Hi, we need our first product on building sites soon: a wheeled tile-laying robot with an arm, for small flooring crews whose knees are finished by forty. It drives into a room, carries its own tiles and lays them while the tiler mixes and checks. We expect to build about 60 a year and want the first few with real crews quickly. Price it in the middle: a small firm must earn it back, but it has to survive site life.

The tile is 300 x 300 x 9 mm porcelain, 1.9 kg. Carry nine (170 N) on board. The arm must take 5 kg at its tool flange, gripper included, and that flange must follow ISO 9409-1-50-4-M6 so crews can fit other tools. From one standing position it should lay three tiles side by side ahead of itself. Joints and steps between tiles should be true to half a millimetre. It has to pass a 900 mm door opening, be no longer than 1.1 m without the arm, clear 75 mm of debris, and turn on the spot in a bathroom. Keep it under 150 kg with a few tiles on, and let the site hoist lift it. We want four hours of work per charge at 300 W average, on 48 V like our other kit.

Floors are rough screed, with dust and splashes. Nothing loose may hang off the arm to snag. People will stand right beside it, so work to ISO 3691-4 for the vehicle, ISO/TS 15066 for the arm and ISO 13854 for finger gaps (25 mm). If power fails, nothing may drop or roll away. How you make it and who supplies the parts is up to you.

---

**What the job asks**

The worst loads are these:
- the arm stretched level with 5 kg
- a 150 kg machine turning on the spot
- the bumper pushed against a wall with all the grip the tyres have: 0.7 × 150 × 9.81 = 1.03 kN

**Decisions**

1. **Lay ahead, back away, store behind.** The machine must not drive on fresh tiles, so it lays in front and reverses.
   - The arm's base is 170 mm ahead of the middle and the rack is behind it. With a row's centre 650 mm ahead of the base, the outer tile is √(650² + 300²) = 716 mm away. The arm reaches about 857 mm at floor level.
   - A rack in front of the arm would push the base back some 400 mm. The outer tile would then be 1,090 mm away, out of reach.

2. **Four fixed, driven wheels that skid round.** Steered 320 × 120 tyres would each sweep a 342 mm circle. At a 716 mm track that leaves 374 mm between them for motors, battery and frame; fixed wheels allow a 536 mm body.
   - That track keeps each tyre 358 − 61 − 268 = 29 mm from the body, so a finger isn't caught, and a tyre may come a little wide. A 680 mm track would leave 11 mm.
   - The 510 mm wheelbase is shorter than the track. A sliding tyre shares its grip between side drag and drive; with levers of 255 and 358 mm, 0.58 of it goes into the drive. Scrubbing round at 150 kg takes 0.58 × 0.7 × 1,472 × 0.16 = 96 Nm, or 24 Nm per wheel against 32 rated and 60 peak.
   - A 680 mm wheelbase would put 0.69 of the grip into the drive, and need 28 Nm.
   - Each gearmotor is 48 V, 250 W, 50:1, with a brake. The wheel runs on its own axle in two 6005 bearings, so weight and side knocks stay out of the gearbox.

3. **A welded frame with thin covers.** Two 5 mm S235 side plates, seven 30 × 30 × 2.5 tubes and a 12 mm arm seat carry the wheels, arm, battery and rack.
   - The arm's peak 200 Nm over the foot's 132 mm bolt circle is about 1.5 kN on one M8.
   - Four M8 threads in the frame take lifting eyes in place of deck screws. The eyes, not in the parts list yet, come in the box, with 18 mm of thread: 6 pass the deck and 12 hold in the frame. Two may carry all the weight, so each is rated for at least 75 / cos 45° = 106 kg at that slant.

4. **Six axes.** Four could place a tile but not tip it to match an uneven bed. From axis to axis the upper arm is 425 mm and the forearm 380 mm. Both are 6061 tubes, of 86/72 and 72/56 mm, and a cast elbow leads into the forearm.

5. **Two joint sizes, three of each.** Each has a frameless motor, strain wave gear, crossed-roller bearing, spring-applied brake and two encoders.
   - Shoulder, with the tile held level: 5 kg at 0.911 m is 45 Nm. With the arm's own weight the estimate is 133 Nm, against 140 rated and 200 peak. The brake holds 2 × 121 = 242 Nm.
   - Elbow: about 47 Nm by the same estimate. The base axis is upright and only accelerates.
   - Wrist pitch: 5 kg at 0.146 m plus about 3.5 kg at 0.1 m is 11 Nm, against 20 rated. The other two wrist axes have shorter levers.
   - Large joints at the wrist lose: one more kilogram at 0.85 m adds 8.3 Nm to a shoulder with 7 to spare.

6. **Drivers in the joints, leads through the middle.** Drivers in the carrier would send 18 motor cores and twelve encoder leads up the first joint. With a board in each joint, two power cores and a five-core bus are enough. They pass through tubes of 12 and 8 mm bore, where they twist. Only the gripper's own short leads and hoses lie outside.

7. **Screws under rubber.** At each joint a spigot enters its neighbour's socket and is held by radial screws: eight M5 or six M3. A stretched band or collar hides them and slides aside for service.

8. **A gripper that holds for a time without power.** Four 40 mm cups seal on about 34 mm, so at −0.6 bar they hold 4 × 908 mm² × 0.06 = 218 N against a 19 N tile. A check valve keeps the vacuum until leaks use it up. The vent valve is of the kind that stays shut without current; one that opened would drop the tile at once. Gripper and tile weigh about 3.9 kg. A laser sensor reads joint, step and level against the neighbouring tile, and the arm corrects.

9. **A rack that keeps fingers.** Eight pins leave a 303 mm square nest. They stand 85 mm high for 81 mm of tiles. The shoulder's cap sweeps a 226 mm radius, so the rack's front wall is set back to 252 mm, which leaves 26.

10. **Protection to suit the direction.** Travel backwards is faster, so a rated safety scanner looks behind, 158 mm above the floor. Forwards, speed is held to 0.2 m/s, and a switching strip under the bumper's foam stops the wheels. That strip is only 460 mm wide and the foam hangs 155 mm up, so a foot can still get under a front tyre. Bumper and strip must span all 838 mm, come down to the belly's height and stand far enough ahead to meet the leg before a tyre meets the toes, which costs some room when turning. That distance is still to be worked out, and so is the mount: 1.03 kN at the belly's height, 107 mm under the two posts, would tilt them with 110 Nm. The front scanner only finds the way.

11. **Battery low, under a deck that lifts.** 48 V × 30 Ah = 1,440 Wh. It is charged in place. The rear deck comes off with the rack, after the rack's lid is taken off and one round plug is unscrewed, while the front deck and arm stay put.

**How the pieces are made, at 60 machines a year**

- Frame: laser-cut plate and sawn tube, welded. It needs no tooling beyond a jig.
- Covers, rack and brackets: laser-cut and bent sheet, with inside radii of one thickness and rivet bushes for most threads.
- Joint housings and elbow: A356 sand castings with machined seats. Patterns are cheap enough for 180 housings of each size.
- Hubs, flanges, shafts, axles and tubes: turned, with bearing journals ground.
- Bands, collars and bumper foam: moulded, with simple parting lines.
- The gripper's adapter and cup plate: milled aluminium. The front scanner's seat: printed PA12.
- Bought: wheels, gearmotors, gear sets, motors, brakes, bearings, encoders, battery, switchgear, scanners, vacuum parts.

**Order of assembly**

1. Weld and coat the frame. Slide in the loaded tray.
2. Fit gearmotors, side panels, axle units and wheels.
3. Fit belly, nose, tail and front deck.
4. Build each joint on the bench, with leads threaded plug-first.
5. Bond forearm to elbow, then ream and pin the lap. The two stay a pair.
6. Bolt on the foot and build the arm outward. Plug in the leads and close the caps.
7. Fit the gripper, then the battery and its straps, then the rear deck with its rack. Screw on the round plug and fit the rack's lid.
8. Zero the encoders. Test the stop circuit and the vacuum.

For service, a joint's board is under its cap, and the fuses are behind a hatch between the left wheels.

**Check against the brief**

- Nine tiles: met, 81 mm of stack on 85 mm pins.
- 5 kg at the flange: to be tested. With the tile level the shoulder has 5% in hand on estimate. With the tool pitched outward the flange is 0.951 m out, which takes 2 Nm more, and a load centred beyond the flange takes more still. That sum must be done with weighed parts; past 140 Nm the arm needs less weight or a stronger shoulder.
- Tool flange: met in its pattern, four M6 on 50 mm with a 31.5 mm pilot. The pilot's 5 mm depth is to be checked against the standard.
- Three tiles abreast: met, 716 of 857 mm.
- Half-millimetre joints: to be tested. The output encoder resolves 0.01 mm at full reach, but the flex of gears, tubes, tyres and rubber mounts is not in that figure and must be worked out.
- 900 mm door: met as drawn, 838 mm over the tyres. The side sensors and mudguards must leave room to steer through in the 62 mm left.
- 1.1 m length: met as drawn, about 993 mm from foam to scanner bracket. The new bumper must make do with the 107 mm left, which isn't shown yet.
- 75 mm clearance: met, 88 mm under the belly's screw heads, which leaves 13 for the tyres' sag.
- Turning on the spot: to be tested on rough screed. Two wheels may carry all the weight there, and each then needs 0.58 × 0.7 × 736 × 0.16 = 48 Nm against a peak of 60. A grip of 0.88 instead of 0.7 would use that up; the gearmotors would then need more reduction than 50:1, which costs top speed. The new bumper's corners will sweep a circle of 2 × √(498² + 419²) = 1,302 mm or somewhat more, to be tried in a small bathroom.
- 150 kg: not settled. The estimate is 124 kg with three tiles, but the pieces as drawn may come out some 14 kg heavier. All that is still to be added must fit in the 12 kg left. To be weighed.
- Site hoist: to be tested. The four M8 eyes pass the 6 mm deck and hold in 12 mm of thread; a proof lift is still to come. At 45° the rear slings would run into the rack, so longer ones or a spreader must be worked out first.
- Four hours at 300 W on 48 V: met on paper, 4.8 h from a new pack. Once it holds under 1,200 Wh, 83% of new, it must be replaced.
- Dust and splashes: seals, gaskets and filters are fitted. To be tested.
- Nothing loose on the arm: met from foot to tool end. The gripper's short leads and hoses are exposed and must be tested for snagging.
- Power failure: missed for the held tile, the rest to be tested. All ten brakes close; how long the tile stays held depends on leaks at cups and valves. Spring-closed catches must hold it from below until it is just above the laid tiles, then fold in over it before it moves up to a wall or neighbour; they use some of the 1.1 kg left at the flange. What folds them, with hardly any room beside a laid neighbour, is still to be worked out.
- Finger gap: met between tyres and body, 29 mm, and as drawn between shoulder and rack, 26 mm; the bent rack's tolerances must be summed against that 1 mm to spare. Where the arm can fold on itself, the gaps are to be worked out.
- ISO 3691-4: missed ahead of the front tyres until the new bumper keeps feet from them, and at the sides. In a turn on the spot the tyres' corners swing out √(415² + 419²) − 419 = 171 mm, and sensors must stop the wheels for a foot there. The rest is to be tested. ISO/TS 15066: to be tested.
- Middle price: not costed. Site life and a quick start: open. Prices and delivery times must be quoted, and the life of gears, bearings and welds calculated.

**Weak spots**

- The gap at the rack suits a finger, not a hand, which needs 100 mm. The arm is therefore limited to 100 N and stands still while tiles are loaded. For that the base joint must be held to 100 × 0.226 = 23 Nm, which has yet to be proved.
- The gap beside the tyres doesn't suit a hand either. Until mudguards close it, the crew must keep hands off the wheels while they can turn.
- The arm's force is inferred from motor current and from twist between the encoders; there is no torque sensor.
- The joints have no hard stops. The controller alone limits travel, so its limits must be made safety-rated.
- There is no suspension, so on uneven screed the tyres must even out the load.
- Changing the battery means lifting the rack off.

**Open points**

The model that follows has none of these yet, and all hold up its release:
- the wider, lower bumper
- the tile catches
- the foot sensors at the sides
- the mudguards

design.py (build123d, millimetres) builds the pieces and their assembly, and ends with product, the parts list, where each made piece names the folder of its shop programs. Its other words: bodies: what moves as one, the first standing still; joins: how the copies of a body hold; joints: a tree, each at 0 in the pose drawn; couples: gears, screws, belts and cables; rolls: how it runs on the floor; cables: drawn only; order: each copy with the way it comes from, and how far; show: about six seconds of the product at work; along: threaded on before the wire is fixed; carries: the load of its use; yearly: how many are made in a year; spec: the ratings, loads, sizes and flows of such a product; drives: what moves each axis; tools: tool points with their payload; tolerances: datums, sizes and fits that matter, by piece. Part 1 of 5:

FILE: design.py
"""Wheeled tile-laying robot: a skid-steer carrier, a tile rack, a six-axis arm and a vacuum gripper."""

import math
from collections import defaultdict
from dataclasses import dataclass
from functools import partial
from types import SimpleNamespace as Sizes

from build123d import *


# ---------------------------------------------------------------- carrier (x forward, y to its left)
WHEELBASE, TRACK, TYRE_D, TYRE_W, TREAD_PITCHES = 510, 716, 320, 120, 26  # the track keeps the tyres over 25 from the body, as ISO 13854 asks for a finger
AXLE_Z = TYRE_D / 2
WHEEL_TURN = 20
BODY_HALF, BELLY_Z, FRAME_TOP = 268, 92, 360
NOSE = [(255, FRAME_TOP), (395, 232), (395, 163), (360, 118), (280, BELLY_Z)]  # slope, front, chin, lower chin; the tail is its mirror image
SKIN_T, SIDE_T, SIDE_FLANGE, SEAM_Y = 1.5, 2, 27, 250
SEAM_SCREWS = [(0, 50), (0, 138), (1, 12), (1, 57), (2, 15), (2, 44), (3, 22), (3, 64)]  # facet, distance along it
BELLY_END, LAP_EDGE, LAP_SCREW_X, LAP_PITCH = 274, 249, 261, 115  # nose and tail lap under the belly's ends, with five screws each
SIDE_SCREWS = [(320, 225), (200, 275), (95, 125)]  # x, z; behind the tyres
VENT_Y, VENT_D, VENT_PITCH, VENT_ROWS, FILTER_Y = 195, 3, 5.5, (6, 7, 8, 7, 6), 95
FRAME_T, FRAME_END, FRAME_BOTTOM = 5, 338, BELLY_Z + SKIN_T
FRAME_OUT = BODY_HALF - SIDE_T
FRAME_IN = FRAME_OUT - FRAME_T
TUBE, TUBE_WALL, TUBE_SCREW_Y, STRAP_SCREW_Y = 30, 2.5, 240, 168
TOP_TUBES, LOW_TUBES, SEAT_TUBE = (75, 28, -235), (170, -10, -170), 215  # x of each cross tube; the battery lifts out between the last two on top
SEAT_T, SEAT_X, SEAT_SCREW_X, CABLE_HOLE = 12, (90, 250), 235, 50
DECK_T, DECK_X = 6, (-268, 257)
EDGE_BREAK = 0.3  # round both faces of the large panels: milled on decks and lid, brushed on the thin blanks
DECK_SEAM, DECK_GAP, DECK_SEAL_T = 52, 2, 3  # the rear deck lifts off with the rack, and the arm stays on
EYE_BOSS = (25, 25, 30)  # two M8 threads in these and two in the arm seat take lifting eyes, in place of four deck screws
EYES_X, EYE_Y = (sum(SEAT_X) / 2, TOP_TUBES[2] + (TUBE + EYE_BOSS[0]) / 2), FRAME_IN - EYE_BOSS[1] / 2
HATCH, HATCH_AT, HATCH_RIM, HATCH_SCREWS, GASKET_T, GASKET_SQUEEZED = (84, 126), (56, 228), 14, (30, 70), 2, 1.7  # to the fuses, between the left wheels
DECK_Z = FRAME_TOP + DECK_T
TRAY_T, TRAY_HALF = 3, (200, 250)
TRAY_Z = FRAME_BOTTOM + TUBE + TRAY_T
BATTERY, BATTERY_X, BATTERY_MOUTH, STRAP_T, STRAP_W = (190, 300, 170), -90, (15, 50), 2, 30
PAD, PAD_SQUEEZED, STOP, STOP_SCREW_Y = (20, 280, 5), 3.5, (12, 200, 20), 80  # foam under the battery, and a bar at each end of it
STRAP_H = PAD_SQUEEZED + BATTERY[2]
RAIL, RAIL_EDGE, RAIL_Z = (520, 25, 12), 5, 199
POST_D, POST_L, POST_Y, BAR = 20, 51, 150, (460, 30, 8)
EDGE_T, EDGE_LEAD_Y, LEAD_HOLE = 4, 128, 8  # the switching strip between bar and foam, its lead, and the hole for a lead's grommet
FOAM_SEAT = BAR[2] + EDGE_T
FOAM = [(0, 28, 164, 236), (60, 26, 168, 234), (120, 21, 175, 228), (165, 23, 168, 232), (205, 27, 155, 240), (232, 26, 156, 242), (246, 20, 168, 232)]  # y, half depth, lowest and highest z
SCANNER_X, SCANNER_Z, SCANNER_W = 298, 328, 50
# The safety scanner hangs head down behind the tail, and scans 158 above the floor, under the 200 of ISO 3691-4's lying test body
SAFETY_W, SAFETY_H, SAFETY_CASE_H, SAFETY_X, SAFETY_TOP, SAFETY_SCREW, SAFETY_LEAD_Z = 80, 95, 50, 450, 225, 30, 197
BRACKET_T, BRACKET_W, BRACKET_END, BRACKET_FOOT, BRACKET_SCREW_Y, BRACKET_SCREW_Z = 3, 100, 495, 166, 36, (178, 210)

# Wheel units: distances from the carrier's middle plane along the axle
HUB_PCD, HUB_FLANGE_D, HUB_PILOT_D, HUB_END, AXLE_D, KEYED_D = 92, 112, 60, 320, 25, 24
WHEEL_PCD, WHEEL_FACE, WHEEL_PILOT_D, RIM_DISC_T, HUB_CAP = 100, 355, 48, 3, (60, 10, 2)
KEY, KEY_H, KEY_L, KEYS_AT, AXLE_ENDS = 8, 7, 32, (241, 338.5), (222, 356.5)  # DIN 6885 A; 70 MPa on the flank at 60 Nm
AXLE_WASHER, HUB_GROOVE_Z = (9, 32, 3), 360

# Equipment on the tray: middle, length, width, height, and its screws and terminal strips about the middle
WHEEL_DRIVER = Sizes(at=[(-92, -205), (-92, 205)], size=(125, 84, 30), holes=[(x, y) for x in (-57, 57) for y in (-32, 32)], strips=[0])
CONTACTOR = Sizes(at=[(62, -28), (62, 28)], size=(68, 42, 58), holes=[(-28, 0), (28, 0)], strips=[0])
FUSE_BOX = Sizes(at=[(75, 185)], size=(110, 108, 36), holes=[(-49, 0), (49, 0)], strips=[-30, 30])
CONVERTER = Sizes(at=[(90, -95)], size=(125, 72, 34), holes=[(-57, 0), (57, 0)], strips=[0])
CHOPPER = Sizes(at=[(90, -185)], size=(125, 84, 40), holes=[(-57, 0), (57, 0)], strips=[0])
SAFETY_RELAY = Sizes(at=[(152, 0)], size=(96, 108, 50), holes=[(-42, 0), (42, 0)], strips=[-26, 0, 26])
TRAY_UNITS = {"Wheel driver": WHEEL_DRIVER, "Contactor": CONTACTOR, "Fuse box": FUSE_BOX, "Converter": CONVERTER, "Chopper": CHOPPER, "Safety relay": SAFETY_RELAY}
TAIL_DEVICES, TAIL_DEVICE_AT = {"Stop button": -210, "Radio": 100, "Release button": 160, "Charge socket": 210}, 120
DEVICE_HOLE, DEVICE_DEPTH = 22.5, 38  # 22 mm devices to IEC 60947-5-1
# The battery isolator behind the tail: its place, its square case, the boss of its knob, its four screws, and its M8 studs on their collars
SWITCH_AT, SWITCH_W, SWITCH_DEPTH, SWITCH_BOSS_D, SWITCH_SCREW, STUD_PITCH, STUD_L, STUD_COLLAR = (110, -100), 68, 30, 52, 27, 28, 13, 3
LUG_W, LUG_T, LUG_L, LUG_D = 15, 1.5, 28, 8

# ---------------------------------------------------------------- tile rack
TILE, TILE_T = 300, 9
RACK_X, RACK_HALF, RACK_CORNER, RACK_T, RACK_FLANGE = -233, 171, 42, 3, 28
RACK_FRONT, RACK_BACK, RACK_KNEE, RACK_TOP, LID_T = RACK_X + RACK_HALF, -368, 529, 581, 8
RACK_HEEL = DECK_X[0] + 2
# Behind the shoulder the front wall and the lid's edge stand back, so that its cap swings by with the 25 that ISO 13854 asks for a finger
RACK_FACE, RACK_FACE_HALF, LID_NOTCH_HALF = RACK_FRONT - 20, 118, (100, 80)
RACK_SCREW_Y, RACK_TOP_X, RACK_FOOT_X = RACK_HALF - 19, (-320, -140), (-205, -140)
WALL_SCREWS = [(x, z) for x in (-265, -157) for z in (420, 565)]
PIN_D, PIN_L, PIN_OUT, PIN_ALONG = 14, 85, TILE / 2 + 8.5, 122
STOP_BOX, STOP_BOX_AT, STOP_BOX_SCREW, GLAND_D = (68, 68, 50), (-320, 545), 22, 10  # on the left wall, with its mushroom over 600 high
RESET_AT = (-127, 540)  # on the left wall too, outside the safety scanner's field and with a view of it
DECK_SOCKET, DECK_SOCKET_X, DECK_SOCKET_SCREW, DECK_THREAD, DECK_PLUG = (50, 70, 32), -205, 27, (32, 12), (39, 55)  # all leads to the rack pass one plug, which fits through the deck's grommet
MAT = (105, 270, 5)  # behind the back's slots

# ---------------------------------------------------------------- arm
BASE_X, SHOULDER_Z, UPPER_ARM, FOREARM = 170, 532, 425, 380
SWING, LEAN, BEND, TOOL_TURN, TILE_TURN = 4, 37, 103, -18, 23
GAP = 1  # between a joint and its socket
FOOT_D, FOOT_PCD, FOOT_SEAT, FOOT_POCKET_D = 150, 132, 10, 18
UPPER_TUBE, FORE_TUBE = (86, 72), (72, 56)  # outside, inside
ELBOW_OFFSET, ELBOW_END, ELBOW_LAP = 68, 120, 30
FORE_SEAT_D, LAP_PIN, LAP_PINS_AT = 57, (6, 12), (9, 21)  # the forearm's bored end, and two flush dowels through the lap on its left
TOOL_PIN, FOOT_PIN = (6, 12, 7), (6, 24, 10)  # the pins at the tool flange and under the foot: across, long, and how deep they sit
# Sections of the elbow: x and depth on the inside of the bend, the same on its outside, half width
ELBOW_SKIN = [(51, 14, -51, 14, 51), (51, 24, -42, 58, 50), (56, 30, -4, 96, 46.5), (74, 32, 48, 105, 39), (95, 32, 85, 104, 36.3), (ELBOW_END, 32, ELBOW_END, 104, 36)]
ELBOW_ROOM = [(39, 13, -39, 13, 39), (40, 23, -41, 35, 42), (44, 31, -31, 63, 42.5), (54, 37, 1, 89, 39), (73, 39, 50, 98, 32), (100, 42, 93, 94, 26.5), (ELBOW_END, 45, ELBOW_END, 91, 23)]

# The two joint sizes. z runs from the output face to the cap
RING_T, CAP_LIP, CAP_SKIRT, CAP_SCREW_AT, PLATE_RIM, PLATE_NOSE, BOARD_T = 5, 4, 10, 6.5, 3, 1.5, 1.6
NOTCH_W = 14  # of the cable way in housing, rear plate and board: a lead passes with its plug on
SEAL_W, SEAL_L, BUSH_L = 4, 5, 10  # height and length of the output seal; the centre tube's bush
DRAW = 0.2  # clamp ring and flange stop so far short of housing and hub, so that their screws bear on the output bearing's rings
WASHER_FREE, WASHER_ROOM, WASHER_W = 1.4, 1, 2.4  # the wave washer ahead of the rotor's front bearing: its free and fitted height, and its width
# The rear bearing locates the rotor both ways, and takes the gear's thrust: 160 N at the large joints' peak torque, of the 650 N that it bears.
PLATE_LIP, LIP_WALL, SHIM_T = 1.5, 2.5, 2  # its outer ring lies between the rear plate's lip and a DIN 988 shim ring under the brake
SNAP_T, SNAP_W, SNAP_GAP, SNAP_GROOVE = 1.2, 1.5, 3, (1.3, 0.4)  # a snap ring without lugs holds each inner ring on the shaft; its groove: wide, deep
GROMMET_SLIT = 0.3  # the centre tube's grommets are slit, and go round the leads once these are threaded
GLAND, CAP_GLAND = (2, 1.15), (2.1, 1.3)  # wide, deep, for O-rings of 1.5 cord: one that grips a hub cap, and one that seals a joint's cap
CAP_LEAD, CAP_PRY, BAND_PRY = (0.6, 30), (2.5, 1.2, 10), (8, 2)  # lead-in and its angle; a cap's pry notches: deep, high, cutter; a band's: wide, high
HOUSING_SEAM = (0.8, 0.6)  # wide, deep: the line round each wrist housing's cap end is a groove
CROSS_Z = RING_T + 1
LARGE = Sizes(
    name="Large", ratio=121, drive=(140, 200, 150),  # with the flexspline held; Nm rated and peak from 1.6 and 2.3 Nm at 75%, and degrees a second
    d=114, length=146, cap_t=3, screws=8, blend=3, seams=[],
    port_z=68, port_face=72, port_d=102, spigot_d=84, socket=13, band=14, radial=(5, 16), radial_at=7,
    cross=(60, 90, 13), neck_d=70, clamp=(3, 12), clamp_pcd=102,
    boss_d=30, flange=(5, 16), flange_pcd=46, flange_grip=9, hub_end=27, pilot=(67, 2), pin=(4, 12, 7),
    spline=(85, 10), spline_screw=(4, 16), spline_pcd=75, cup_d=63, cup_boss=(50, 6), cup_screw=(5, 14), cup_pcd=40, wave_end=40,
    gear_room=(86, 43), cup_room_d=68, bulkhead=(58, 66), land_d=25, input_seal=(32, 4),
    stator=(85, 54, 80), motor=(67, 72, 88, 93), rotor_seat_d=28, step=95, room_d=106,
    front="6804", rear="6805", shim=(35, 45), washer_t=0.4, preload=20, shaft_bore=17, seat_d=23, flat=10.5, tube=(15, 12),
    plate_t=8, brake=(72, 12), brake_screw=(3, 20), brake_pcd=64, encoder=(46, 30), heads=(19, 12),
    pillar=30, pillar_pcd=94, board_d=102, board_hole=14, board_notch=33, well=(30, 45), lead_r=38.5, motor_core=2.2,
    inlets=dict(motor=(12, -24), brake=(8, 39), power=(12, 24), bus=(25, 0)), outlets=dict(power=("Power", 25), bus=("Bus", 26)),
    grams=dict(cross=300, spline=190, cup=110, wave=130, stator=300, rotor=115, brake=280, encoder=16))
SMALL = Sizes(
    name="Small", ratio=101, drive=(20, 35, 180),  # from 0.3 and 0.5 Nm at 70%
    d=80, length=120, cap_t=2.5, screws=6, blend=2.5, seams=[102],
    port_z=54, port_face=51, port_d=74, spigot_d=64, socket=10, band=10, radial=(3, 10), radial_at=5,
    cross=(50, 66, 8), neck_d=55, clamp=(2.5, 10), clamp_pcd=72.5,
    boss_d=22, flange=(3, 12), flange_pcd=36, flange_grip=7, hub_end=20, pilot=(48, 1.5), pin=(3, 8, 5),
    spline=(60, 7), spline_screw=(3, 12), spline_pcd=54, cup_d=44, cup_boss=(37, 3), cup_screw=(3, 8), cup_pcd=30, wave_end=29,
    gear_room=(62, 31), cup_room_d=48, bulkhead=(43, 49), land_d=18, input_seal=(24, 3),
    stator=(50, 31, 47), motor=(50, 54, 68, 72), rotor_seat_d=19, step=74, room_d=73,
    front="6802", rear="6803", shim=(22, 30), washer_t=0.3, preload=23, shaft_bore=12, seat_d=16, flat=7.6, tube=(10, 8),
    plate_t=6, brake=(44, 11), brake_screw=(2.5, 16), brake_pcd=38, encoder=(32, 22), heads=(13.5, 8.5),
    pillar=25, pillar_pcd=60, board_d=68, board_hole=12, board_notch=21, well=(24, 27.5), lead_r=23.5, motor_core=1.5,
    inlets=dict(motor=(5, -14.8), brake=(4, 28), power=(5, 17.2), bus=(16, 0)), outlets=dict(power=("Wrist", 17), bus=("Bus", 22)),
    grams=dict(cross=80, spline=65, cup=35, wave=50, stator=100, rotor=35, brake=95, encoder=8))
OUTLET_TURNS = dict(power=157, bus=198)
FINE_PITCH = 1.5
# Leads are threaded with their plugs on. Across corners the power plug is 11.2 for the large tubes, wrist and bus plug up to 7.3 for the small ones, and the gripper plug 8.6 for the outlet's core hole of 9.
# Keyed, lying sockets: type, width, height, how far behind the mouth the pins stand, and how far the plug goes in and stands out
CONNECTORS = {"Power": Sizes(kind="XT30, 15 A", wide=10.2, high=5.2, pins=13.2, nose=5, out=8), "Motor": Sizes(kind="MR30, 15 A", wide=13.5, high=5.2, pins=13.2, nose=5, out=8),
              "Wrist": Sizes(kind="two-pole, 1.5 mm bullets, 15 A", wide=6.4, high=3.8, pins=9, nose=5, out=8), "Two-way": Sizes(kind="JST PH 2-way", wide=6, high=4.8, pins=6.3, nose=5, out=2),
              **{name: Sizes(kind=f"two rows of {ways} at {FINE_PITCH} mm, 3 A", ways=ways, wide=FINE_PITCH * (ways + 1), high=4.8, pins=6.3, nose=5, out=2) for name, ways in (("Bus", 3), ("Gripper", 4))},
              "Battery": Sizes(kind="two-pole, 80 A", wide=36, high=16, pins=28, nose=16, out=30)}
POWER_PINS = {"Power": Sizes(count=2, pitch=5, hole=1.9), "Motor": Sizes(count=3, pitch=3.5, hole=1.9), "Wrist": Sizes(count=2, pitch=3, hole=1.5)}
BEARINGS = {"6802": (15, 24, 5, 17.9), "6803": (17, 26, 5, 19.9), "6804": (20, 32, 7, 23.8), "6805": (25, 37, 7, 28.8), "6005": (25, 47, 12, 32)}  # bore, outside, width, inner ring
for j in (LARGE, SMALL):
    j.end = j.length - CAP_LIP
    j.cross_end = CROSS_Z + j.cross[2]
    j.front_z = j.hub_end - j.pilot[1] - BEARINGS[j.front][2]
    j.shaft_start = j.front_z - SNAP_GROOVE[0] - 1.4
    j.rear_z = j.step - 1
    j.rear_end = j.rear_z + BEARINGS[j.rear][2]
    j.brake_z = j.step + j.plate_t
    j.brake_end = j.brake_z + j.brake[1]
    j.notch_r = j.brake[0] / 2 + 0.2
    j.board_z = j.step + PLATE_RIM + j.pillar
    j.encoder_z = j.board_z - 3
    j.shaft_end = j.encoder_z - 4.5
    j.ring_seat_d = j.tube[0] - 0.4
FOOT_H = SHOULDER_Z - LARGE.port_z - GAP - DECK_Z

# ---------------------------------------------------------------- tool end and gripper
TOOL_D, TOOL_BODY, TOOL_L, TOOL_ROOM = 82, 38, 45, (60, 33.5)
FLANGE_D, FLANGE_PCD, FLANGE_PILOT = 63, 50, (31.5, 5)  # ISO 9409-1-50-4-M6
LIGHT_Z, LIGHT_T, LIGHT_DEPTH, LIGHT_R, LIGHTS, BUTTON_Z, BUTTON_TURN = -17.5, 3, 4, 16, 8, -27.5, -30
SEAM_GROOVE = (1.3, 0.5)  # round the tool end, in line with its lights
TOOL_BOARD_D, TOOL_BOARD_HOLE, TOOL_PILLAR, TOOL_PILLAR_PCD, TOOL_MOUTH_R = 56, 14, 14, 40, 13.5  # the pillars bring the board's side-firing LEDs level with the light holes
TOOL_BOARD_Z = TOOL_PILLAR - TOOL_ROOM[1]
ADAPTER, ADAPTER_CORNER = (60, 90, 10), 3
BRIDGE_T, BRIDGE_WINDOW, BRIDGE_WINDOW_AT = 3, (36, 44), 40  # the window to the vibrator, under the cover
COVER_T, COVER_ENDS, COVER_SCREWS, COVER_SCREW_Y, COVER_HOLE_D, COVER_HOLE_AT = 1.5, (5, 70), (13, 64), 30, 12, (50, -14)  # down the front leg, and to the left
BRIDGE = [(26, -85), (49.5, -85), (29, -ADAPTER[2]), (-29, -ADAPTER[2]), (-49.5, -85), (-26, -85)]  # its outer face, below the flange
BRIDGE_MOUNT, PUMP_MOUNT, MOUNTS_AT = (16, 8), (12, 10), (35, 37)  # rubber mounts, across and high
CUP_PLATE_T, CUP_D, CUP_H, CUPS_AT = 8, 40, 16, (60, 42)  # behind the tile's edge
REST_D, RESTS_AT = 14, [(64, 0), (17, 60), (-64, 0), (-17, -60)]  # the bellows draw the tile up against these pads
CUP_PLATE_Z = BRIDGE[0][1] - BRIDGE_MOUNT[1]
TILE_Z = CUP_PLATE_Z - CUP_PLATE_T - CUP_H
PUMP, PUMP_AT, PUMP_FEET = (46, 32, 83), (-17, -67), (13, 9)
VALVE, VALVE_AT, VALVE_FEET = (28, 30, 68), (24, 72), 8
VIBRATOR_HALF, VIBRATOR_FEET = 23, 28
# On the bridge's rear leg: how far down it and to the left, and the case's height, width and depth
LEG_UNITS = {"Tile sensor": Sizes(at=(19, -12), size=(22, 40, 30)), "Distributor": Sizes(at=(47, 0), size=(24, 66, 22))}

# ---------------------------------------------------------------- holes and sketches
PITCH = {2.5: 0.45, 3: 0.5, 4: 0.7, 5: 0.8, 6: 1, 8: 1.25, 10: 1}  # M10 is the fine thread
CLEARANCE = {2.5: 2.9, 3: 3.4, 4: 4.5, 5: 5.5, 6: 6.6, 8: 9}
COUNTERBORE = {2.5: 5, 3: 6, 4: 8, 5: 9.5, 6: 11, 8: 15}
FIT, PRESS, SEAT = 0.05, 0.02, 0.015  # what a pilot or spigot is under its bore, a hole under its dowel, and an N7 seat under its bearing
DIAMOND_LAND, DIAMOND_FLANK = 0.3, 30  # a diamond pin's two lands, as a share of its diameter, and the angle of its flanks
PIN_COLLAR, PIN_COLLAR_T, PIN_COLLAR_PLAY = {3: 4, 4: 5, 6: 8}, 1, 0.2  # its collar lies in a counterbore under the piece that it locates, so it can't work out
SLIP = 0.012  # what an H7 seat is over a bearing that slides in it
BOND = 0.02  # what a bore is over its shaft where retaining compound holds it
JOURNAL = 0.006  # what a ground k5 journal is over its bearing's bore
RIVET_BUSH = {4: (5.5, 7, 3.2), 5: (6.5, 8.5, 3.8)}  # threads for sheet: hole, and the body's diameter and height
RIVET_NUT = (7, 11, 4)  # M5, for tube: hole, length, and where the thread begins
ON_FLOOR = (Align.CENTER, Align.CENTER, Align.MIN)
FLIP = Rot(180, 0, 0)


@dataclass
class Holes:
    """Like holes. Each place lies at a mouth, with its z out of the metal; seat is how deep a screw's head lies."""
    places: list
    d: float
    depth: float
    tap: bool = False
    ream: bool = False
    blind: bool = False
    counterbore: float = 0
    countersink: float = 0
    seat: float = 0

    @property
    def drill_d(self):
        return round(self.d - PITCH[self.d] + 0.001, 2 if self.d < 3 else 1) if self.tap else round(self.d - 0.2 * self.ream, 1)

    @property
    def drill_depth(self):
        return self.depth + self.blind * (round(1.5 * PITCH[self.d] + 0.3, 1) if self.tap else 0.7 * self.ream)

    def section(self):
        r, core = self.d / 2, self.drill_d / 2
        if self.counterbore:
            side = [(self.counterbore / 2, 0.2), (self.counterbore / 2, -self.seat), (r, -self.seat)]
        elif self.countersink:
            side = [(self.countersink / 2 + 0.2, 0.2), (r, r - self.countersink / 2)]
        else:
            side = [(r, 0.2)]
        side.append((r, -self.depth))
        if self.blind and core < r:
            side += [(core, -self.depth), (core, -self.drill_depth)]
        return [(0, 0.2), *side, (0, -self.drill_depth - self.blind * core * math.tan(math.radians(31)))]


def tapped(places, m, depth, blind=False):
    return Holes(places, m, depth, tap=True, blind=blind)


def clear(places, m, depth):
    return Holes(places, CLEARANCE[m], depth)


def bushed(places, m, depth):
    return Holes(places, RIVET_BUSH[m][0], depth)


def reamed(places, d, depth, blind=False):
    return Holes(places, d, depth, ream=True, blind=blind)


def pin_seats(places, d, depth, blind=False):
    return Holes(places, d - PRESS, depth, ream=True, blind=blind, counterbore=PIN_COLLAR[d] + PIN_COLLAR_PLAY, seat=PIN_COLLAR_T + PIN_COLLAR_PLAY)


def counterbored(places, m, depth, seat):
    return Holes(places, CLEARANCE[m], depth, counterbore=COUNTERBORE[m], seat=seat)


def countersunk(places, m, depth, seat=0.1):
    return Holes(places, CLEARANCE[m], depth, countersink=round(2.24 * m + 2 * seat, 2), seat=seat)


def drill(*patterns):
    """Cuts the holes into the piece that is being built."""
    for holes in patterns:
        bit = Solid.revolve(Face(Wire.make_polygon([(r, 0, z) for r, z in holes.section()])), 360, Axis.Z)
        with Locations(*holes.places):
            add(bit, mode=Mode.SUBTRACT)


def bolt_circle(pcd, count, z, start=0, under=False):
    return [Rot(0, 0, start + 360 * k / count) * Pos(pcd / 2, 0, z) * Rot(180 * under, 0, 0) for k in range(count)]


def radial(d, count, z, start=0):
    return [Rot(0, 0, start + 360 * k / count) * Pos(d / 2, 0, z) * Rot(0, 90, 0) for k in range(count)]


def spots(points, z, under=False):
    return [Pos(x, y, z) * Rot(180 * under, 0, 0) for x, y in points]


def corners(x, y):
    return [(x, y), (-x, y), (-x, -y), (x, -y)]


def outline(points, plane=Plane.XZ):
    """A sketch through the corners (u, v). A third number chamfers that corner; a negative one is its radius."""
    with BuildSketch(plane) as sketch:
        Polygon(*[p[:2] for p in points], align=None)
        for u, v, size in [p for p in points if len(p) > 2]:
            corner = sketch.vertices().sort_by_distance((u, v, 0))[0]
            chamfer(corner, size) if size > 0 else fillet(corner, -size)
    return sketch.sketch


def ring(inside, outside, z0, z1, edge=0.3):
    """Half the section of a plain ring with broken edges."""
    return outline([(inside / 2, z0, edge), (outside / 2, z0, edge), (outside / 2, z1, edge), (inside / 2, z1, edge)])


def offset_line(points, by):
    """The open line moved to its left."""
    line = [Vector(*p) for p in points]
    lefts = [Vector(0, 0, 1).cross((b - a).normalized()) for a, b in zip(line, line[1:])]
    moved = [p + (a + b) * (by / (1 + a.dot(b))) for p, a, b in zip(line, [lefts[0], *lefts], [*lefts, lefts[-1]])]
    return [(p.X, p.Y) for p in moved]


def bent(points, t, plane=Plane.XZ):
    """Section of a bent sheet that lies left of the line, with inside radii of one thickness."""
    line, other = [Vector(*p) for p in points], offset_line(points, t)
    left = [(b - a).cross(c - b).Z > 0 for a, b, c in zip(line, line[1:], line[2:])]
    this = [points[0], *[(*p, -2 * t if turn else -t) for p, turn in zip(points[1:], left)], points[-1]]
    that = [other[0], *[(*p, -t if turn else -2 * t) for p, turn in zip(other[1:], left)], other[-1]]
    return outline(this + that[::-1], plane)


def break_rim(sheet, t, edge):
    """Chamfers the cut rim of the sheet that is being built: all edges but those across its thickness, and those where a bend begins."""
    if edge:
        bend_lines = [e for face in sheet.faces().filter_by(GeomType.CYLINDER) for e in face.edges().filter_by(GeomType.LINE)]
        chamfer([e for e in sheet.edges() if abs(e.length - t) > 0.01 and e not in bend_lines], edge)


def flange_section(start, out, inward, t, width):
    """Section of a flange whose bend leaves a sheet's outer face at start: out lies in that face, inward is the way it folds."""
    with BuildSketch(Plane(start, x_dir=out, z_dir=Vector(out).cross(Vector(inward)))) as sketch:
        with BuildLine():
            CenterArc((0, 2 * t), 2 * t, -90, 90)
            Polyline((2 * t, 2 * t), (2 * t, width), (t, width), (t, 2 * t))
            CenterArc((0, 2 * t), t, -90, 90)
            Line((0, t), (0, 0))
        make_face()
    return sketch.sketch


# ================================================================ carrier: frame and body
def facet(index, along, y=0, depth=0):
    """A place on one of the nose's four facets, with z out of the body and x down the facet."""
    a, b = (Vector(x, 0, z) for x, z in NOSE[index:index + 2])
    down = (b - a).normalized()
    return Plane(a + down * along + Vector(0, y, 0), x_dir=down, z_dir=down.cross(Vector(0, 1, 0))).location * Pos(0, 0, -depth)


def mirrored(points):
    return points + [(-p[0], *p[1:]) for p in points[::-1]]


SIDE_SPOTS = mirrored(SIDE_SCREWS)
AXLES = [(WHEELBASE / 2, AXLE_Z), (-WHEELBASE / 2, AXLE_Z)]
frame_side_taps = tapped(spots(SIDE_SPOTS, FRAME_T), 4, FRAME_T)
gearmotor_holes = countersunk([Pos(x, y, 0) * place for x, y in AXLES for place in bolt_circle(HUB_PCD, 2, FRAME_T)], 5, FRAME_T, 0.3)  # under the axle housings' flanges


def make_frame_side():  # drawn lying: its y is the height
    rim = offset_line(NOSE, -9)
    upper = rim[0][1] - (FRAME_END - rim[0][0]) * (rim[0][1] - rim[1][1]) / (rim[1][0] - rim[0][0])
    with BuildPart() as plate:
        extrude(outline(mirrored([(240, FRAME_TOP), (FRAME_END, round(upper), -10), (FRAME_END, 121, -10), (252, FRAME_BOTTOM)]), Plane.XY), FRAME_T, dir=(0, 0, 1))
        with BuildSketch():
            with GridLocations(130, 0, 2, 1), Locations((0, 228)):
                RectangleRounded(108, 160, 15)
            with Locations(*AXLES):
                Circle(HUB_PILOT_D / 2)
                with PolarLocations(HUB_PCD / 2, 4, 45):
                    Circle(CLEARANCE[8] / 2)
        extrude(amount=FRAME_T, mode=Mode.SUBTRACT)
        drill(frame_side_taps, gearmotor_holes)
    return plate.part


tube_holes = Holes([Rot(0, turn, 0) * Pos(0, side * y, TUBE / 2) for turn, y in ((0, TUBE_SCREW_Y), (180, TUBE_SCREW_Y), (0, STRAP_SCREW_Y)) for side in (-1, 1)], RIVET_NUT[0], TUBE_WALL)


def make_cross_tube():
    with BuildPart() as tube:
        with BuildSketch(Plane.XZ):
            RectangleRounded(TUBE, TUBE, 2 * TUBE_WALL)
            RectangleRounded(TUBE - 2 * TUBE_WALL, TUBE - 2 * TUBE_WALL, TUBE_WALL, mode=Mode.SUBTRACT)
        extrude(amount=FRAME_IN, both=True)
        drill(tube_holes)
    return tube.part


def under_foot(count, start, z):
    return [Pos(BASE_X, 0, 0) * place for place in bolt_circle(FOOT_PCD, count, z, start)]


seat_foot_taps = tapped(under_foot(4, 0, SEAT_T), 8, SEAT_T)
seat_dowel, seat_diamond = reamed(under_foot(1, 45, SEAT_T), FOOT_PIN[0] - PRESS, SEAT_T), pin_seats(under_foot(1, 225, SEAT_T), FOOT_PIN[0], SEAT_T)
seat_deck_taps = tapped(spots([(SEAT_SCREW_X, side * TUBE_SCREW_Y) for side in (-1, 1)], SEAT_T), 5, SEAT_T)
EYE_SPOTS = [[(x, side * EYE_Y) for side in (-1, 1)] for x in EYES_X]
seat_eye_taps = tapped(spots(EYE_SPOTS[0], SEAT_T), 8, SEAT_T)


def make_arm_seat():
    with BuildPart() as seat:
        with BuildSketch():
            with Locations((BASE_X, 0)):
                Rectangle(SEAT_X[1] - SEAT_X[0], 2 * FRAME_IN)
                Circle(CABLE_HOLE / 2, mode=Mode.SUBTRACT)
                with GridLocations(0, 320, 1, 2):
                    RectangleRounded(100, 130, 20, mode=Mode.SUBTRACT)
        extrude(amount=SEAT_T)
        drill(seat_foot_taps, seat_dowel, seat_diamond, seat_deck_taps, seat_eye_taps)
    return seat.part


boss_tap = tapped([Pos(0, 0, EYE_BOSS[2])], 8, 18, blind=True)


def make_lifting_boss():
    with BuildPart() as boss:
        Box(*EYE_BOSS, align=ON_FLOOR)
        drill(boss_tap)
    return boss.part


side_seam_seats = bushed([Pos(0, BODY_HALF, 0) * Rot(0, 0, turn) * facet(k, s, y, SKIN_T) for turn, y in ((0, -SEAM_Y), (180, SEAM_Y)) for k, s in SEAM_SCREWS], 4, SIDE_T)
side_holes = clear([Pos(x, 0, z) * Rot(90, 0, 0) for x, z in SIDE_SPOTS], 4, SIDE_T)


def make_side_panel():  # its outer face is y = 0, and eight flanges carry nose and tail
    rim = offset_line(NOSE, -SKIN_T - 2 * SIDE_T)
    with BuildPart() as panel:
        extrude(outline(mirrored([(NOSE[0][0] - 3, FRAME_TOP), *rim, (NOSE[-1][0] - 3, FRAME_BOTTOM)])), SIDE_T, dir=(0, 1, 0))
        for line in (rim, [(-x, z) for x, z in rim[::-1]]):
            for (x0, z0), (x1, z1) in zip(line, line[1:]):
                edge = Vector(x1 - x0, 0, z1 - z0)
                along = edge.normalized()  # each flange stops 1 short of the corners
                extrude(flange_section(Vector(x0, 0, z0) + along, along.cross(Vector(0, 1, 0)), (0, 1, 0), SIDE_T, SIDE_FLANGE), edge.length - 2, dir=along)
        with BuildSketch(Plane.XZ), Locations(*AXLES):
            Circle(HUB_FLANGE_D / 2 + 1)
        extrude(amount=-SIDE_T, mode=Mode.SUBTRACT)
        drill(side_holes, side_seam_seats)
    return panel.part


ON_HATCH = Pos(-HATCH_AT[0], 0, HATCH_AT[1]) * Rot(90, 0, 0)
hatch_seats = bushed([ON_HATCH * place for place in spots(corners(*HATCH_SCREWS), 0)], 4, SIDE_T)
hatch_holes = clear(spots(corners(*HATCH_SCREWS), SIDE_T), 4, SIDE_T)


def make_hatch_panel():  # the left side
    with BuildPart() as panel:
        add(make_side_panel())
        with BuildSketch(Plane(ON_HATCH)):
            RectangleRounded(*HATCH, 8)
        extrude(amount=-SIDE_T, mode=Mode.SUBTRACT)
        drill(hatch_seats)
    return panel.part


def hatch_plate(t, window):
    with BuildPart() as plate:
        with BuildSketch():
            RectangleRounded(*[side + 2 * HATCH_RIM for side in HATCH], 12)
            if window:
                RectangleRounded(*HATCH, 8, mode=Mode.SUBTRACT)
        extrude(amount=t)
        drill(hatch_holes)
    return plate.part


def make_hatch(): return hatch_plate(SIDE_T, window=False)
def make_hatch_gasket(): return hatch_plate(GASKET_T, window=True)


seam_holes = clear([facet(k, s, side * SEAM_Y) for side in (-1, 1) for k, s in SEAM_SCREWS], 4, SKIN_T)
CHIN_MIDDLE = 29
filter_holes = clear([facet(2, s, side * FILTER_Y) for side in (-1, 1) for k, s in SEAM_SCREWS if k == 2], 4, SKIN_T)
RAIL_ALONG = NOSE[1][1] - RAIL_Z
post_holes = clear([facet(1, RAIL_ALONG, side * POST_Y) for side in (-1, 1)], 6, SKIN_T)
SCANNER_ALONG, TUB_WALL, TUB_FLOOR = 76, 1.5, 2
TUB_BACK, SLOPE = SCANNER_X - SCANNER_W / 2 - TUB_WALL, math.atan2(NOSE[0][1] - NOSE[1][1], NOSE[1][0] - NOSE[0][0])
TUB_ALONG = (TUB_BACK - NOSE[0][0]) / math.cos(SLOPE), (NOSE[0][1] - SCANNER_Z + TUB_FLOOR) / math.sin(SLOPE)
scanner_seat_holes = clear([facet(0, SCANNER_ALONG, side * 8) for side in (-1, 1)], 3, SKIN_T)
device_holes = Holes([facet(0, TAIL_DEVICE_AT, y) for y in TAIL_DEVICES.values()], DEVICE_HOLE, SKIN_T)
ON_SWITCH = facet(0, *SWITCH_AT)
switch_holes = clear([ON_SWITCH * place for place in spots(corners(SWITCH_SCREW, SWITCH_SCREW), 0)], 4, SKIN_T)
BRACKET_SPOTS = [(NOSE[1][1] - z, side * BRACKET_SCREW_Y) for z in BRACKET_SCREW_Z for side in (-1, 1)]
bracket_holes = clear([facet(1, *spot, SKIN_T) * FLIP for spot in BRACKET_SPOTS], 5, SKIN_T)
edge_lead_hole, safety_lead_hole = (Holes([facet(1, *spot, SKIN_T) * FLIP], LEAD_HOLE, SKIN_T + BRACKET_T) for spot in ((RAIL_ALONG, EDGE_LEAD_Y), (NOSE[1][1] - SAFETY_LEAD_Z, 0)))
LAP_SPOTS, LAP_Z = [(LAP_SCREW_X, k * LAP_PITCH) for k in range(-2, 3)], BELLY_Z - SKIN_T
lap_holes = clear(spots(LAP_SPOTS, LAP_Z, under=True), 4, SKIN_T)


def end_panel(edge, *patterns):
    (x0, z0), (x1, z1) = NOSE[-2:]
    lap = [(LAP_EDGE, LAP_Z), (x1 - SKIN_T * (x0 - x1) / (z0 - z1), LAP_Z)]
    with BuildPart() as panel:
        extrude(bent(lap + NOSE[-2::-1], SKIN_T), BODY_HALF, both=True)
        with BuildSketch(Plane(facet(2, CHIN_MIDDLE))), GridLocations(0, VENT_Y, 1, 3):
            for row, count in enumerate(VENT_ROWS, -2):
                with Locations((row * VENT_PITCH * math.sqrt(0.75), 0)), GridLocations(0, VENT_PITCH, 1, count):
                    Circle(VENT_D / 2)
        extrude(amount=-SKIN_T, mode=Mode.SUBTRACT)
        break_rim(panel, SKIN_T, edge)
        drill(seam_holes, lap_holes, filter_holes, *patterns)
    return panel.part


def make_nose(edge=EDGE_BREAK):
    with BuildPart() as nose:
        add(end_panel(edge, post_holes, edge_lead_hole, scanner_seat_holes))
        with BuildSketch(Plane(facet(0, sum(TUB_ALONG) / 2))):  # the tub of the scanner's seat fills this window
            RectangleRounded(TUB_ALONG[1] - TUB_ALONG[0] + 0.4, SCANNER_W + 2 * TUB_WALL + 0.4, 0.5)
        extrude(amount=-SKIN_T, mode=Mode.SUBTRACT)
    return nose.part


def make_tail(edge=EDGE_BREAK):
    return end_panel(edge, device_holes, switch_holes, Holes([ON_SWITCH], SWITCH_BOSS_D + 0.5, SKIN_T), bracket_holes, safety_lead_hole)


bracket_seats = bushed([facet(1, *spot) * FLIP for spot in BRACKET_SPOTS], 5, BRACKET_T)
safety_holes = clear(spots([(SAFETY_X + x, y) for x, y in corners(SAFETY_SCREW, SAFETY_SCREW)], SAFETY_TOP + BRACKET_T), 4, BRACKET_T)


def make_scanner_bracket():  # also the safety scanner's roof
    wall, top = NOSE[1][0], SAFETY_TOP + BRACKET_T
    with BuildPart() as bracket:
        extrude(bent([(BRACKET_END, top), (wall, top), (wall, BRACKET_FOOT)], BRACKET_T), BRACKET_W / 2, both=True)
        fillet(bracket.edges().filter_by(Axis.Z).group_by(Axis.X)[-1] + bracket.edges().filter_by(Axis.X).group_by(Axis.Z)[0], 6)
        drill(bracket_seats, safety_holes, safety_lead_hole)
    return bracket.part


LOW_SPOTS = [(x, side * TUBE_SCREW_Y) for x in LOW_TUBES for side in (-1, 1)]
belly_holes = clear(spots(LOW_SPOTS, 0, under=True), 5, SKIN_T)
belly_seats = bushed(spots(mirrored(LAP_SPOTS), 0, under=True), 4, SKIN_T)


def make_belly(edge=EDGE_BREAK):
    with BuildPart() as belly:
        with BuildSketch():
            RectangleRounded(2 * BELLY_END, 2 * BODY_HALF, 2)
        extrude(amount=SKIN_T)
        break_rim(belly, SKIN_T, edge)
        drill(belly_holes, belly_seats)
    return belly.part


RACK_FOOT_SPOTS = [(x, side * RACK_SCREW_Y) for x in RACK_FOOT_X for side in (-1, 1)]
RACK_CABLE_X = -130
deck_holes, rear_deck_holes = (clear(spots([(x, side * TUBE_SCREW_Y) for x in rows for side in (-1, 1)], DECK_T), 5, DECK_T) for rows in ((TOP_TUBES[0], SEAT_SCREW_X), TOP_TUBES[1:]))
deck_eye_holes, rear_deck_eye_holes = (clear(spots(pair, DECK_T), 8, DECK_T) for pair in EYE_SPOTS)
deck_rack_holes = clear(spots(RACK_FOOT_SPOTS, 0, under=True), 5, DECK_T)
deck_socket_holes = clear(spots([(DECK_SOCKET_X, side * DECK_SOCKET_SCREW) for side in (-1, 1)], 0, under=True), 5, DECK_T)


def deck_plate(end, cable_x, edge, *patterns):
    seam = DECK_SEAM + math.copysign(DECK_GAP / 2, end)
    with BuildPart() as deck:
        extrude(outline([(seam, -BODY_HALF), (end, -BODY_HALF, -3), (end, BODY_HALF, -3), (seam, BODY_HALF)], Plane.XY), DECK_T, dir=(0, 0, 1))
        break_rim(deck, DECK_T, edge)
        drill(Holes([Pos(cable_x, 0, DECK_T)], CABLE_HOLE, DECK_T), *patterns)
    return deck.part


def make_deck(edge=EDGE_BREAK):
    return deck_plate(DECK_X[1], BASE_X, edge, deck_holes, deck_eye_holes, clear(under_foot(4, 0, DECK_T), 8, DECK_T), clear(under_foot(2, 45, DECK_T), 6, DECK_T))


def make_rear_deck(edge=EDGE_BREAK):
    return deck_plate(DECK_X[0], RACK_CABLE_X, edge, rear_deck_holes, rear_deck_eye_holes, deck_rack_holes, deck_socket_holes)


STRAPS_X = LOW_TUBES[1:]
tray_holes = clear(spots(LOW_SPOTS, TRAY_T), 5, TRAY_T)
STOPS_X = [BATTERY_X + side * ((BATTERY[0] + STOP[0]) / 2 + 1) for side in (-1, 1)]
tray_stop_holes = clear(spots([(x, side * STOP_SCREW_Y) for x in STOPS_X for side in (-1, 1)], 0, under=True), 4, TRAY_T)
tray_seats = bushed(spots([(x + u, y + v) for unit in TRAY_UNITS.values() for x, y in unit.at for u, v in unit.holes], TRAY_T), 4, TRAY_T)


def make_tray():
    with BuildPart() as tray:
        with BuildSketch():
            RectangleRounded(2 * TRAY_HALF[0], 2 * TRAY_HALF[1], 8)
        extrude(amount=TRAY_T)
        drill(tray_holes, tray_seats, tray_stop_holes, clear(spots([(x, side * STRAP_SCREW_Y) for x in STRAPS_X for side in (-1, 1)], TRAY_T), 5, TRAY_T))
    return tray.part


strap_holes = clear(spots([(0, -STRAP_SCREW_Y), (0, STRAP_SCREW_Y)], STRAP_T), 5, STRAP_T)


def make_battery_strap():
    half, high, toe = BATTERY[1] / 2 + 1, STRAP_H, STRAP_SCREW_Y + 10
    with BuildPart() as strap:
        extrude(bent([(-toe, 0), (-half, 0), (-half, high), (half, high), (half, 0), (toe, 0)], STRAP_T, Plane.YZ), STRAP_W / 2, both=True)
        drill(strap_holes)
    return strap.part


stop_taps = tapped(spots([(0, -STOP_SCREW_Y), (0, STOP_SCREW_Y)], 0, under=True), 4, 10.5, blind=True)


def make_battery_stop():
    with BuildPart() as stop:
        Box(*STOP, align=ON_FLOOR)
        drill(stop_taps)
    return stop.part


# ---------------------------------------------------------------- bumper and scanner seat
rail_holes = clear(spots([(0, -POST_Y), (0, POST_Y)], RAIL[2]), 6, RAIL[2])
rail_lead_hole = Holes([Pos(0, EDGE_LEAD_Y, RAIL[2])], LEAD_HOLE, RAIL[2])


def make_nose_rail():
    with BuildPart() as rail:
        with BuildSketch(Plane.XZ), Locations((0, RAIL[2] / 2)):
            RectangleRounded(RAIL[1], RAIL[2], RAIL_EDGE)
        extrude(amount=RAIL[0] / 2, both=True)
        drill(rail_holes, rail_lead_hole)
    return rail.part


post_taps = tapped([FLIP, Pos(0, 0, POST_L)], 6, 14, blind=True)


def make_bumper_post():
    with BuildPart() as post:
        revolve(outline([(0, 0), (POST_D / 2, 0, 0.5), (POST_D / 2, POST_L, 0.5), (0, POST_L)]), Axis.Z)
        drill(post_taps)
    return post.part


bar_holes = countersunk(spots([(0, -POST_Y), (0, POST_Y)], BAR[2]), 6, BAR[2])
bar_lead_hole = Holes([Pos(0, EDGE_LEAD_Y, BAR[2])], 5, BAR[2])


def make_bumper_bar():
    with BuildPart() as bar:
        Box(BAR[1], BAR[0], BAR[2], align=ON_FLOOR)
        drill(bar_holes, bar_lead_hole)
    return bar.part


def foam_skin():
    """The guard's outside, about the bar's back: z forward, x down."""
    rows = [(-y, *rest) for y, *rest in FOAM[:0:-1]] + FOAM
    with BuildPart() as skin:
        for y, half, low, high in rows:
            with BuildSketch(Plane((RAIL_Z - (low + high) / 2, y, FOAM_SEAT), x_dir=(0, 0, 1), z_dir=(0, 1, 0))):
                Ellipse(half, (high - low) / 2)
        loft()
    return skin.part


def foam_slot():
    """The groove that takes the bar with its switching strip, drafted toward the back."""
    half = BAR[1] / 2 + 0.1
    with BuildPart() as slot:
        extrude(outline([(-half, FOAM_SEAT), (half, FOAM_SEAT), (half + 1, -40), (-half - 1, -40)]), BAR[0] / 2 + 0.5, both=True)
    return slot.part


def make_bumper_foam():
    with BuildPart() as foam:
        add(foam_skin())
        add(foam_slot(), mode=Mode.SUBTRACT)
    return foam.part


SCANNER_FEET, SCANNER_LEAD = [(SCANNER_X + 15, -18), (SCANNER_X + 15, 18)], (SCANNER_X - 16, 0, SCANNER_Z)
scanner_screw_holes = counterbored(spots(SCANNER_FEET, SCANNER_Z - 35, under=True), 3, 35, 29)


def make_scanner_seat():  # a wedge on the slope, and a closed tub for the scanner's sunk back; panel, seat and scanner are bedded in sealant
    front, floor = SCANNER_X + SCANNER_W / 2 + 1, SCANNER_Z - TUB_FLOOR
    at_x = lambda x: (x, NOSE[0][1] - math.tan(SLOPE) * (x - NOSE[0][0]))
    at_z = lambda z: (NOSE[0][0] + (NOSE[0][1] - z) / math.tan(SLOPE), z)
    with BuildPart() as seat:
        extrude(outline([at_x(TUB_BACK), (TUB_BACK, floor), at_z(floor), at_x(front), (front, SCANNER_Z, -1), at_z(SCANNER_Z)]), SCANNER_W / 2 + TUB_WALL, both=True)
        with BuildSketch(Plane.XY.offset(SCANNER_Z)), Locations((SCANNER_X, 0)):
            RectangleRounded(SCANNER_W + 0.5, SCANNER_W + 0.5, 4)
        extrude(amount=SCANNER_W, mode=Mode.SUBTRACT)
        drill(scanner_screw_holes, Holes([place * FLIP for place in scanner_seat_holes.places], 2.3, 10), Holes([Pos(*SCANNER_LEAD)], 5, TUB_FLOOR))
    return seat.part


# ---------------------------------------------------------------- wheel units (z outward along the axle)
HUB_FLANGE_END = FRAME_OUT + 10
axle_housing_holes = clear(bolt_circle(HUB_PCD, 4, HUB_FLANGE_END, 45), 8, 10)


def make_axle_housing():
    seat, width = BEARINGS["6005"][1] - SEAT, BEARINGS["6005"][2]
    start, barrel, pilot = FRAME_OUT - 2.4, 31, (HUB_PILOT_D - FIT) / 2
    with BuildPart() as housing:
        revolve(outline([(seat / 2, start, 0.5), (pilot, start, 0.5), (pilot, FRAME_OUT), (HUB_FLANGE_D / 2, FRAME_OUT, 0.5), (HUB_FLANGE_D / 2, HUB_FLANGE_END, 1),
                         (barrel, HUB_FLANGE_END, -3), (barrel, HUB_END, 1), (seat / 2, HUB_END, 0.5), (seat / 2, HUB_END - width), (21, HUB_END - width, 0.3),
                         (21, FRAME_OUT + width, 0.3), (seat / 2, FRAME_OUT + width)]), Axis.Z)
        drill(axle_housing_holes)
    return housing.part


axle_tap = tapped([Pos(0, 0, AXLE_ENDS[1])], 8, 17, blind=True)
KEY_FLOOR = KEYED_D / 2 - 4


def make_axle():
    start, end = AXLE_ENDS
    keyed, journal = (KEYED_D - 0.03) / 2, (AXLE_D + JOURNAL) / 2
    with BuildPart() as axle:
        revolve(outline([(0, start), (keyed, start, 1), (keyed, FRAME_OUT - 4), (15.5, FRAME_OUT - 4, 0.5), (15.5, FRAME_OUT, 0.3), (journal, FRAME_OUT),
                         (journal, HUB_END - 0.5, 0.3), (keyed, HUB_END - 0.5), (keyed, end, 0.5), (0, end)]), Axis.Z)
        with BuildSketch(Plane.YZ.offset(KEY_FLOOR)), Locations(*[(0, z) for z in KEYS_AT]):
            SlotOverall(KEY_L, KEY, rotation=90)
        extrude(amount=KEY, mode=Mode.SUBTRACT)
        drill(axle_tap)
    return axle.part


SPACER_D, SPACER_ENDS = 30, (FRAME_OUT + BEARINGS["6005"][2], HUB_END - BEARINGS["6005"][2])


def make_bearing_spacer():  # takes the axle screw's pull from inner ring to inner ring, past the balls
    with BuildPart() as spacer:
        revolve(ring(AXLE_D + 0.3, SPACER_D, *SPACER_ENDS), Axis.Z)
    return spacer.part


wheel_taps = tapped(bolt_circle(WHEEL_PCD, 4, WHEEL_FACE, 45), 8, 8)

HUB_FLOOR, HUB_NOSE, KEYWAY_TO = AXLE_ENDS[1] + 0.5, WHEEL_FACE + 9, KEYED_D / 2 + 3.3
HUB_CAP_BORE = WHEEL_PILOT_D + 0.1
HUB_GROOVE_D = HUB_CAP_BORE - 2 * GLAND[1]


def make_wheel_hub():
    pilot, back, root, groove0, groove1 = WHEEL_PILOT_D / 2, WHEEL_FACE - 8, HUB_GROOVE_D / 2, HUB_GROOVE_Z, HUB_GROOVE_Z + GLAND[0]
    with BuildPart() as hub:
        revolve(outline([(KEYED_D / 2, HUB_END, 0.5), (15, HUB_END, 0.3), (15, HUB_END + 2), (20, HUB_END + 2, 0.5), (20, back, -2), (59, back, 0.5), (59, WHEEL_FACE, 0.5),
                         (pilot, WHEEL_FACE), (pilot, groove0), (root, groove0), (root, groove1), (pilot, groove1), (pilot, HUB_NOSE, 0.8),
                         (17, HUB_NOSE, 0.5), (17, HUB_FLOOR), (KEYED_D / 2, HUB_FLOOR, 0.5)]), Axis.Z)
        with BuildSketch(Plane.XY.offset(HUB_END)):
            Rectangle(KEYWAY_TO, KEY, align=(Align.MIN, Align.CENTER))
        extrude(amount=HUB_FLOOR - HUB_END, mode=Mode.SUBTRACT)
        drill(wheel_taps)
    return hub.part


def make_hub_cap():  # grips on an O-ring, and is pried off at its chamfer
    start, bore, (d, height, floor) = WHEEL_FACE + RIM_DISC_T, HUB_CAP_BORE / 2, HUB_CAP
    with BuildPart() as cap:
        revolve(outline([(bore, start, 1), (d / 2, start, 1.5), (d / 2, start + height, -2), (0, start + height), (0, start + height - floor), (bore, start + height - floor)]), Axis.Z)
    return cap.part


# ================================================================ tile rack
RACK_PLAN = [(RACK_BACK, -RACK_HALF), (RACK_FRONT - RACK_CORNER, -RACK_HALF), (RACK_FACE, -RACK_FACE_HALF),
             (RACK_FACE, RACK_FACE_HALF), (RACK_FRONT - RACK_CORNER, RACK_HALF), (RACK_BACK, RACK_HALF)]
RACK_REAR = [(RACK_BACK, RACK_TOP), (RACK_BACK, RACK_KNEE), (RACK_HEEL, DECK_Z)]
RACK_TOP_SPOTS = [(x, side * RACK_SCREW_Y) for x in RACK_TOP_X for side in (-1, 1)]
rack_top_seats = bushed(spots(RACK_TOP_SPOTS, RACK_TOP), 5, RACK_T)
rack_foot_seats = bushed(spots(RACK_FOOT_SPOTS, DECK_Z, under=True), 5, RACK_T)
wall_holes = [clear([Pos(x, side * RACK_HALF, z) * Rot(-90 * side, 0, 0) for x, z in WALL_SCREWS], 4, RACK_T) for side in (-1, 1)]
ON_STOP_BOX = Pos(STOP_BOX_AT[0], RACK_HALF, STOP_BOX_AT[1]) * Rot(0, 0, 180) * Rot(90, 0, 0)
stop_box_taps = tapped(spots([(-STOP_BOX_SCREW, 0), (STOP_BOX_SCREW, 0)], 0, under=True), 4, 8)
stop_box_holes = clear([ON_STOP_BOX * place * Pos(0, 0, RACK_T) for place in stop_box_taps.places], 4, RACK_T)
ON_RESET = Pos(RESET_AT[0], RACK_HALF, RESET_AT[1]) * Rot(-90, 0, 0)


def make_rack_shell(edge=EDGE_BREAK):  # sides and front in one sheet, with flanges for lid and deck
    with BuildPart() as shell:
        extrude(bent(RACK_PLAN, RACK_T, Plane.XY.offset(DECK_Z)), RACK_TOP - DECK_Z, dir=(0, 0, 1))
        extrude(outline([*RACK_REAR[1:], (RACK_BACK, DECK_Z)]), RACK_HALF, both=True, mode=Mode.SUBTRACT)
        for z, up, (x0, x1) in ((RACK_TOP, 1, RACK_TOP_X), (DECK_Z, -1, RACK_FOOT_X)):
            x0, x1, root = x0 - 15, x1 + 15, z - up * 2 * RACK_T
            with BuildSketch(Plane.XZ):
                with Locations(((x0 + x1) / 2, z)):
                    Rectangle(x1 - x0, 4 * RACK_T)
                with Locations((x0 - RACK_T / 2, z), (x1 + RACK_T / 2, z)):  # bend reliefs
                    SlotOverall(6 * RACK_T, RACK_T, rotation=90)
            extrude(amount=RACK_HALF, both=True, mode=Mode.SUBTRACT)
            for side in (-1, 1):
                extrude(flange_section((x0, side * RACK_HALF, root), (0, 0, up), (0, -side, 0), RACK_T, RACK_FLANGE), x1 - x0, dir=(1, 0, 0))
        break_rim(shell, RACK_T, edge)
        drill(rack_top_seats, rack_foot_seats, *wall_holes, stop_box_holes, Holes([ON_STOP_BOX], GLAND_D + 0.5, RACK_T), Holes([ON_RESET], DEVICE_HOLE, RACK_T))
    return shell.part


def rack_slope():
    """The middle of the back's sloping face, with z into the rack."""
    knee, heel = (Vector(x, 0, z) for x, z in RACK_REAR[1:])
    down = (heel - knee).normalized()
    return Plane((knee + heel) / 2, x_dir=down, z_dir=down.cross(Vector(0, 1, 0)))


def make_rack_back(edge=EDGE_BREAK):
    with BuildPart() as back:
        extrude(bent(RACK_REAR, RACK_T), RACK_HALF - RACK_T, both=True)
        with BuildSketch(rack_slope()), GridLocations(16, 90, 6, 3):
            SlotOverall(70, 5, rotation=90)
        extrude(amount=RACK_T, both=True, mode=Mode.SUBTRACT)
        break_rim(back, RACK_T, edge)
    return back.part


PIN_SPOTS = [(RACK_X + x, y) for x, y in corners(PIN_OUT, PIN_ALONG) + corners(PIN_ALONG, PIN_OUT)]
lid_holes = countersunk(spots(RACK_TOP_SPOTS, LID_T), 5, LID_T, 0.3)
lid_pin_holes = countersunk(spots(PIN_SPOTS, 0, under=True), 6, LID_T)


def make_rack_lid(edge=EDGE_BREAK):
    mouth, floor = LID_NOTCH_HALF
    with BuildPart() as lid:
        extrude(outline([(RACK_X + x, y, RACK_CORNER) for x, y in corners(RACK_HALF, RACK_HALF)], Plane.XY), LID_T, dir=(0, 0, 1))
        extrude(outline([(RACK_FRONT, -mouth), (RACK_FRONT, mouth), (RACK_FACE, floor, -10), (RACK_FACE, -floor, -10)], Plane.XY), LID_T, dir=(0, 0, 1), mode=Mode.SUBTRACT)
        break_rim(lid, LID_T, edge)
        drill(lid_holes, lid_pin_holes)
    return lid.part


pin_tap = tapped([FLIP], 6, 14, blind=True)


def make_guide_pin():
    with BuildPart() as pin:
        revolve(outline([(0, 0), (PIN_D / 2, 0, 0.3), (PIN_D / 2, PIN_L, 1.5), (0, PIN_L)]), Axis.Z)
        drill(pin_tap)
    return pin.part


# ================================================================ arm: pieces of a joint, in two sizes
RADIAL_SEAT, CLOCK_D, CLOCK_AT, CLOCK_DEPTH = 0.4, 3, 3.5, 2  # sockets and spigots


def socket_holes(j, mouth=Location()):
    """The radial screws of a socket whose mouth lies at z = 0 and opens toward +z."""
    return countersunk([mouth * place for place in radial(j.port_d, j.screws, -j.radial_at, 180 / j.screws)], j.radial[0], (j.port_d - j.spigot_d) / 2 + 0.3, RADIAL_SEAT)


def spigot_taps(j, mouth, wall=0):
    """Their threads in the spigot that enters that mouth."""
    reach = j.radial[1] + RADIAL_SEAT - (j.port_d - j.spigot_d) / 2 + 1.5 * PITCH[j.radial[0]]
    return tapped([mouth * place for place in radial(j.spigot_d - FIT, j.screws, -j.radial_at, 180 / j.screws)], j.radial[0], wall or round(reach + 0.1, 1), blind=not wall)


def clock_hole(j, mouth=Location()):
    """For the dowel that stands into a socket and clocks its spigot."""
    return Holes([mouth * place for place in radial(j.port_d, 1, CLOCK_AT - j.socket)], CLOCK_D - PRESS, (j.port_d - j.spigot_d) / 2 + 0.1, ream=True)


def clock_slot(j, mouth):
    """The slot in a spigot's end that takes that dowel."""
    with BuildSketch(Plane(mouth * Pos(j.spigot_d / 2 - CLOCK_DEPTH, 0, -j.socket) * Rot(0, 90, 0))) as slot:
        SlotCenterToCenter(2 * CLOCK_AT + 1, CLOCK_D + FIT)
    return slot.sketch


def socket_section(j, plane=Plane.XZ):
    return outline([(0, 0), (j.spigot_d / 2 + 0.5, 0), (j.spigot_d / 2, -0.5), (j.spigot_d / 2, -j.socket), (0, -j.socket)], plane)


def port(j):
    """The mouth of a housing's side port."""
    return Pos(j.port_face, 0, j.port_z) * Rot(0, 90, 0)
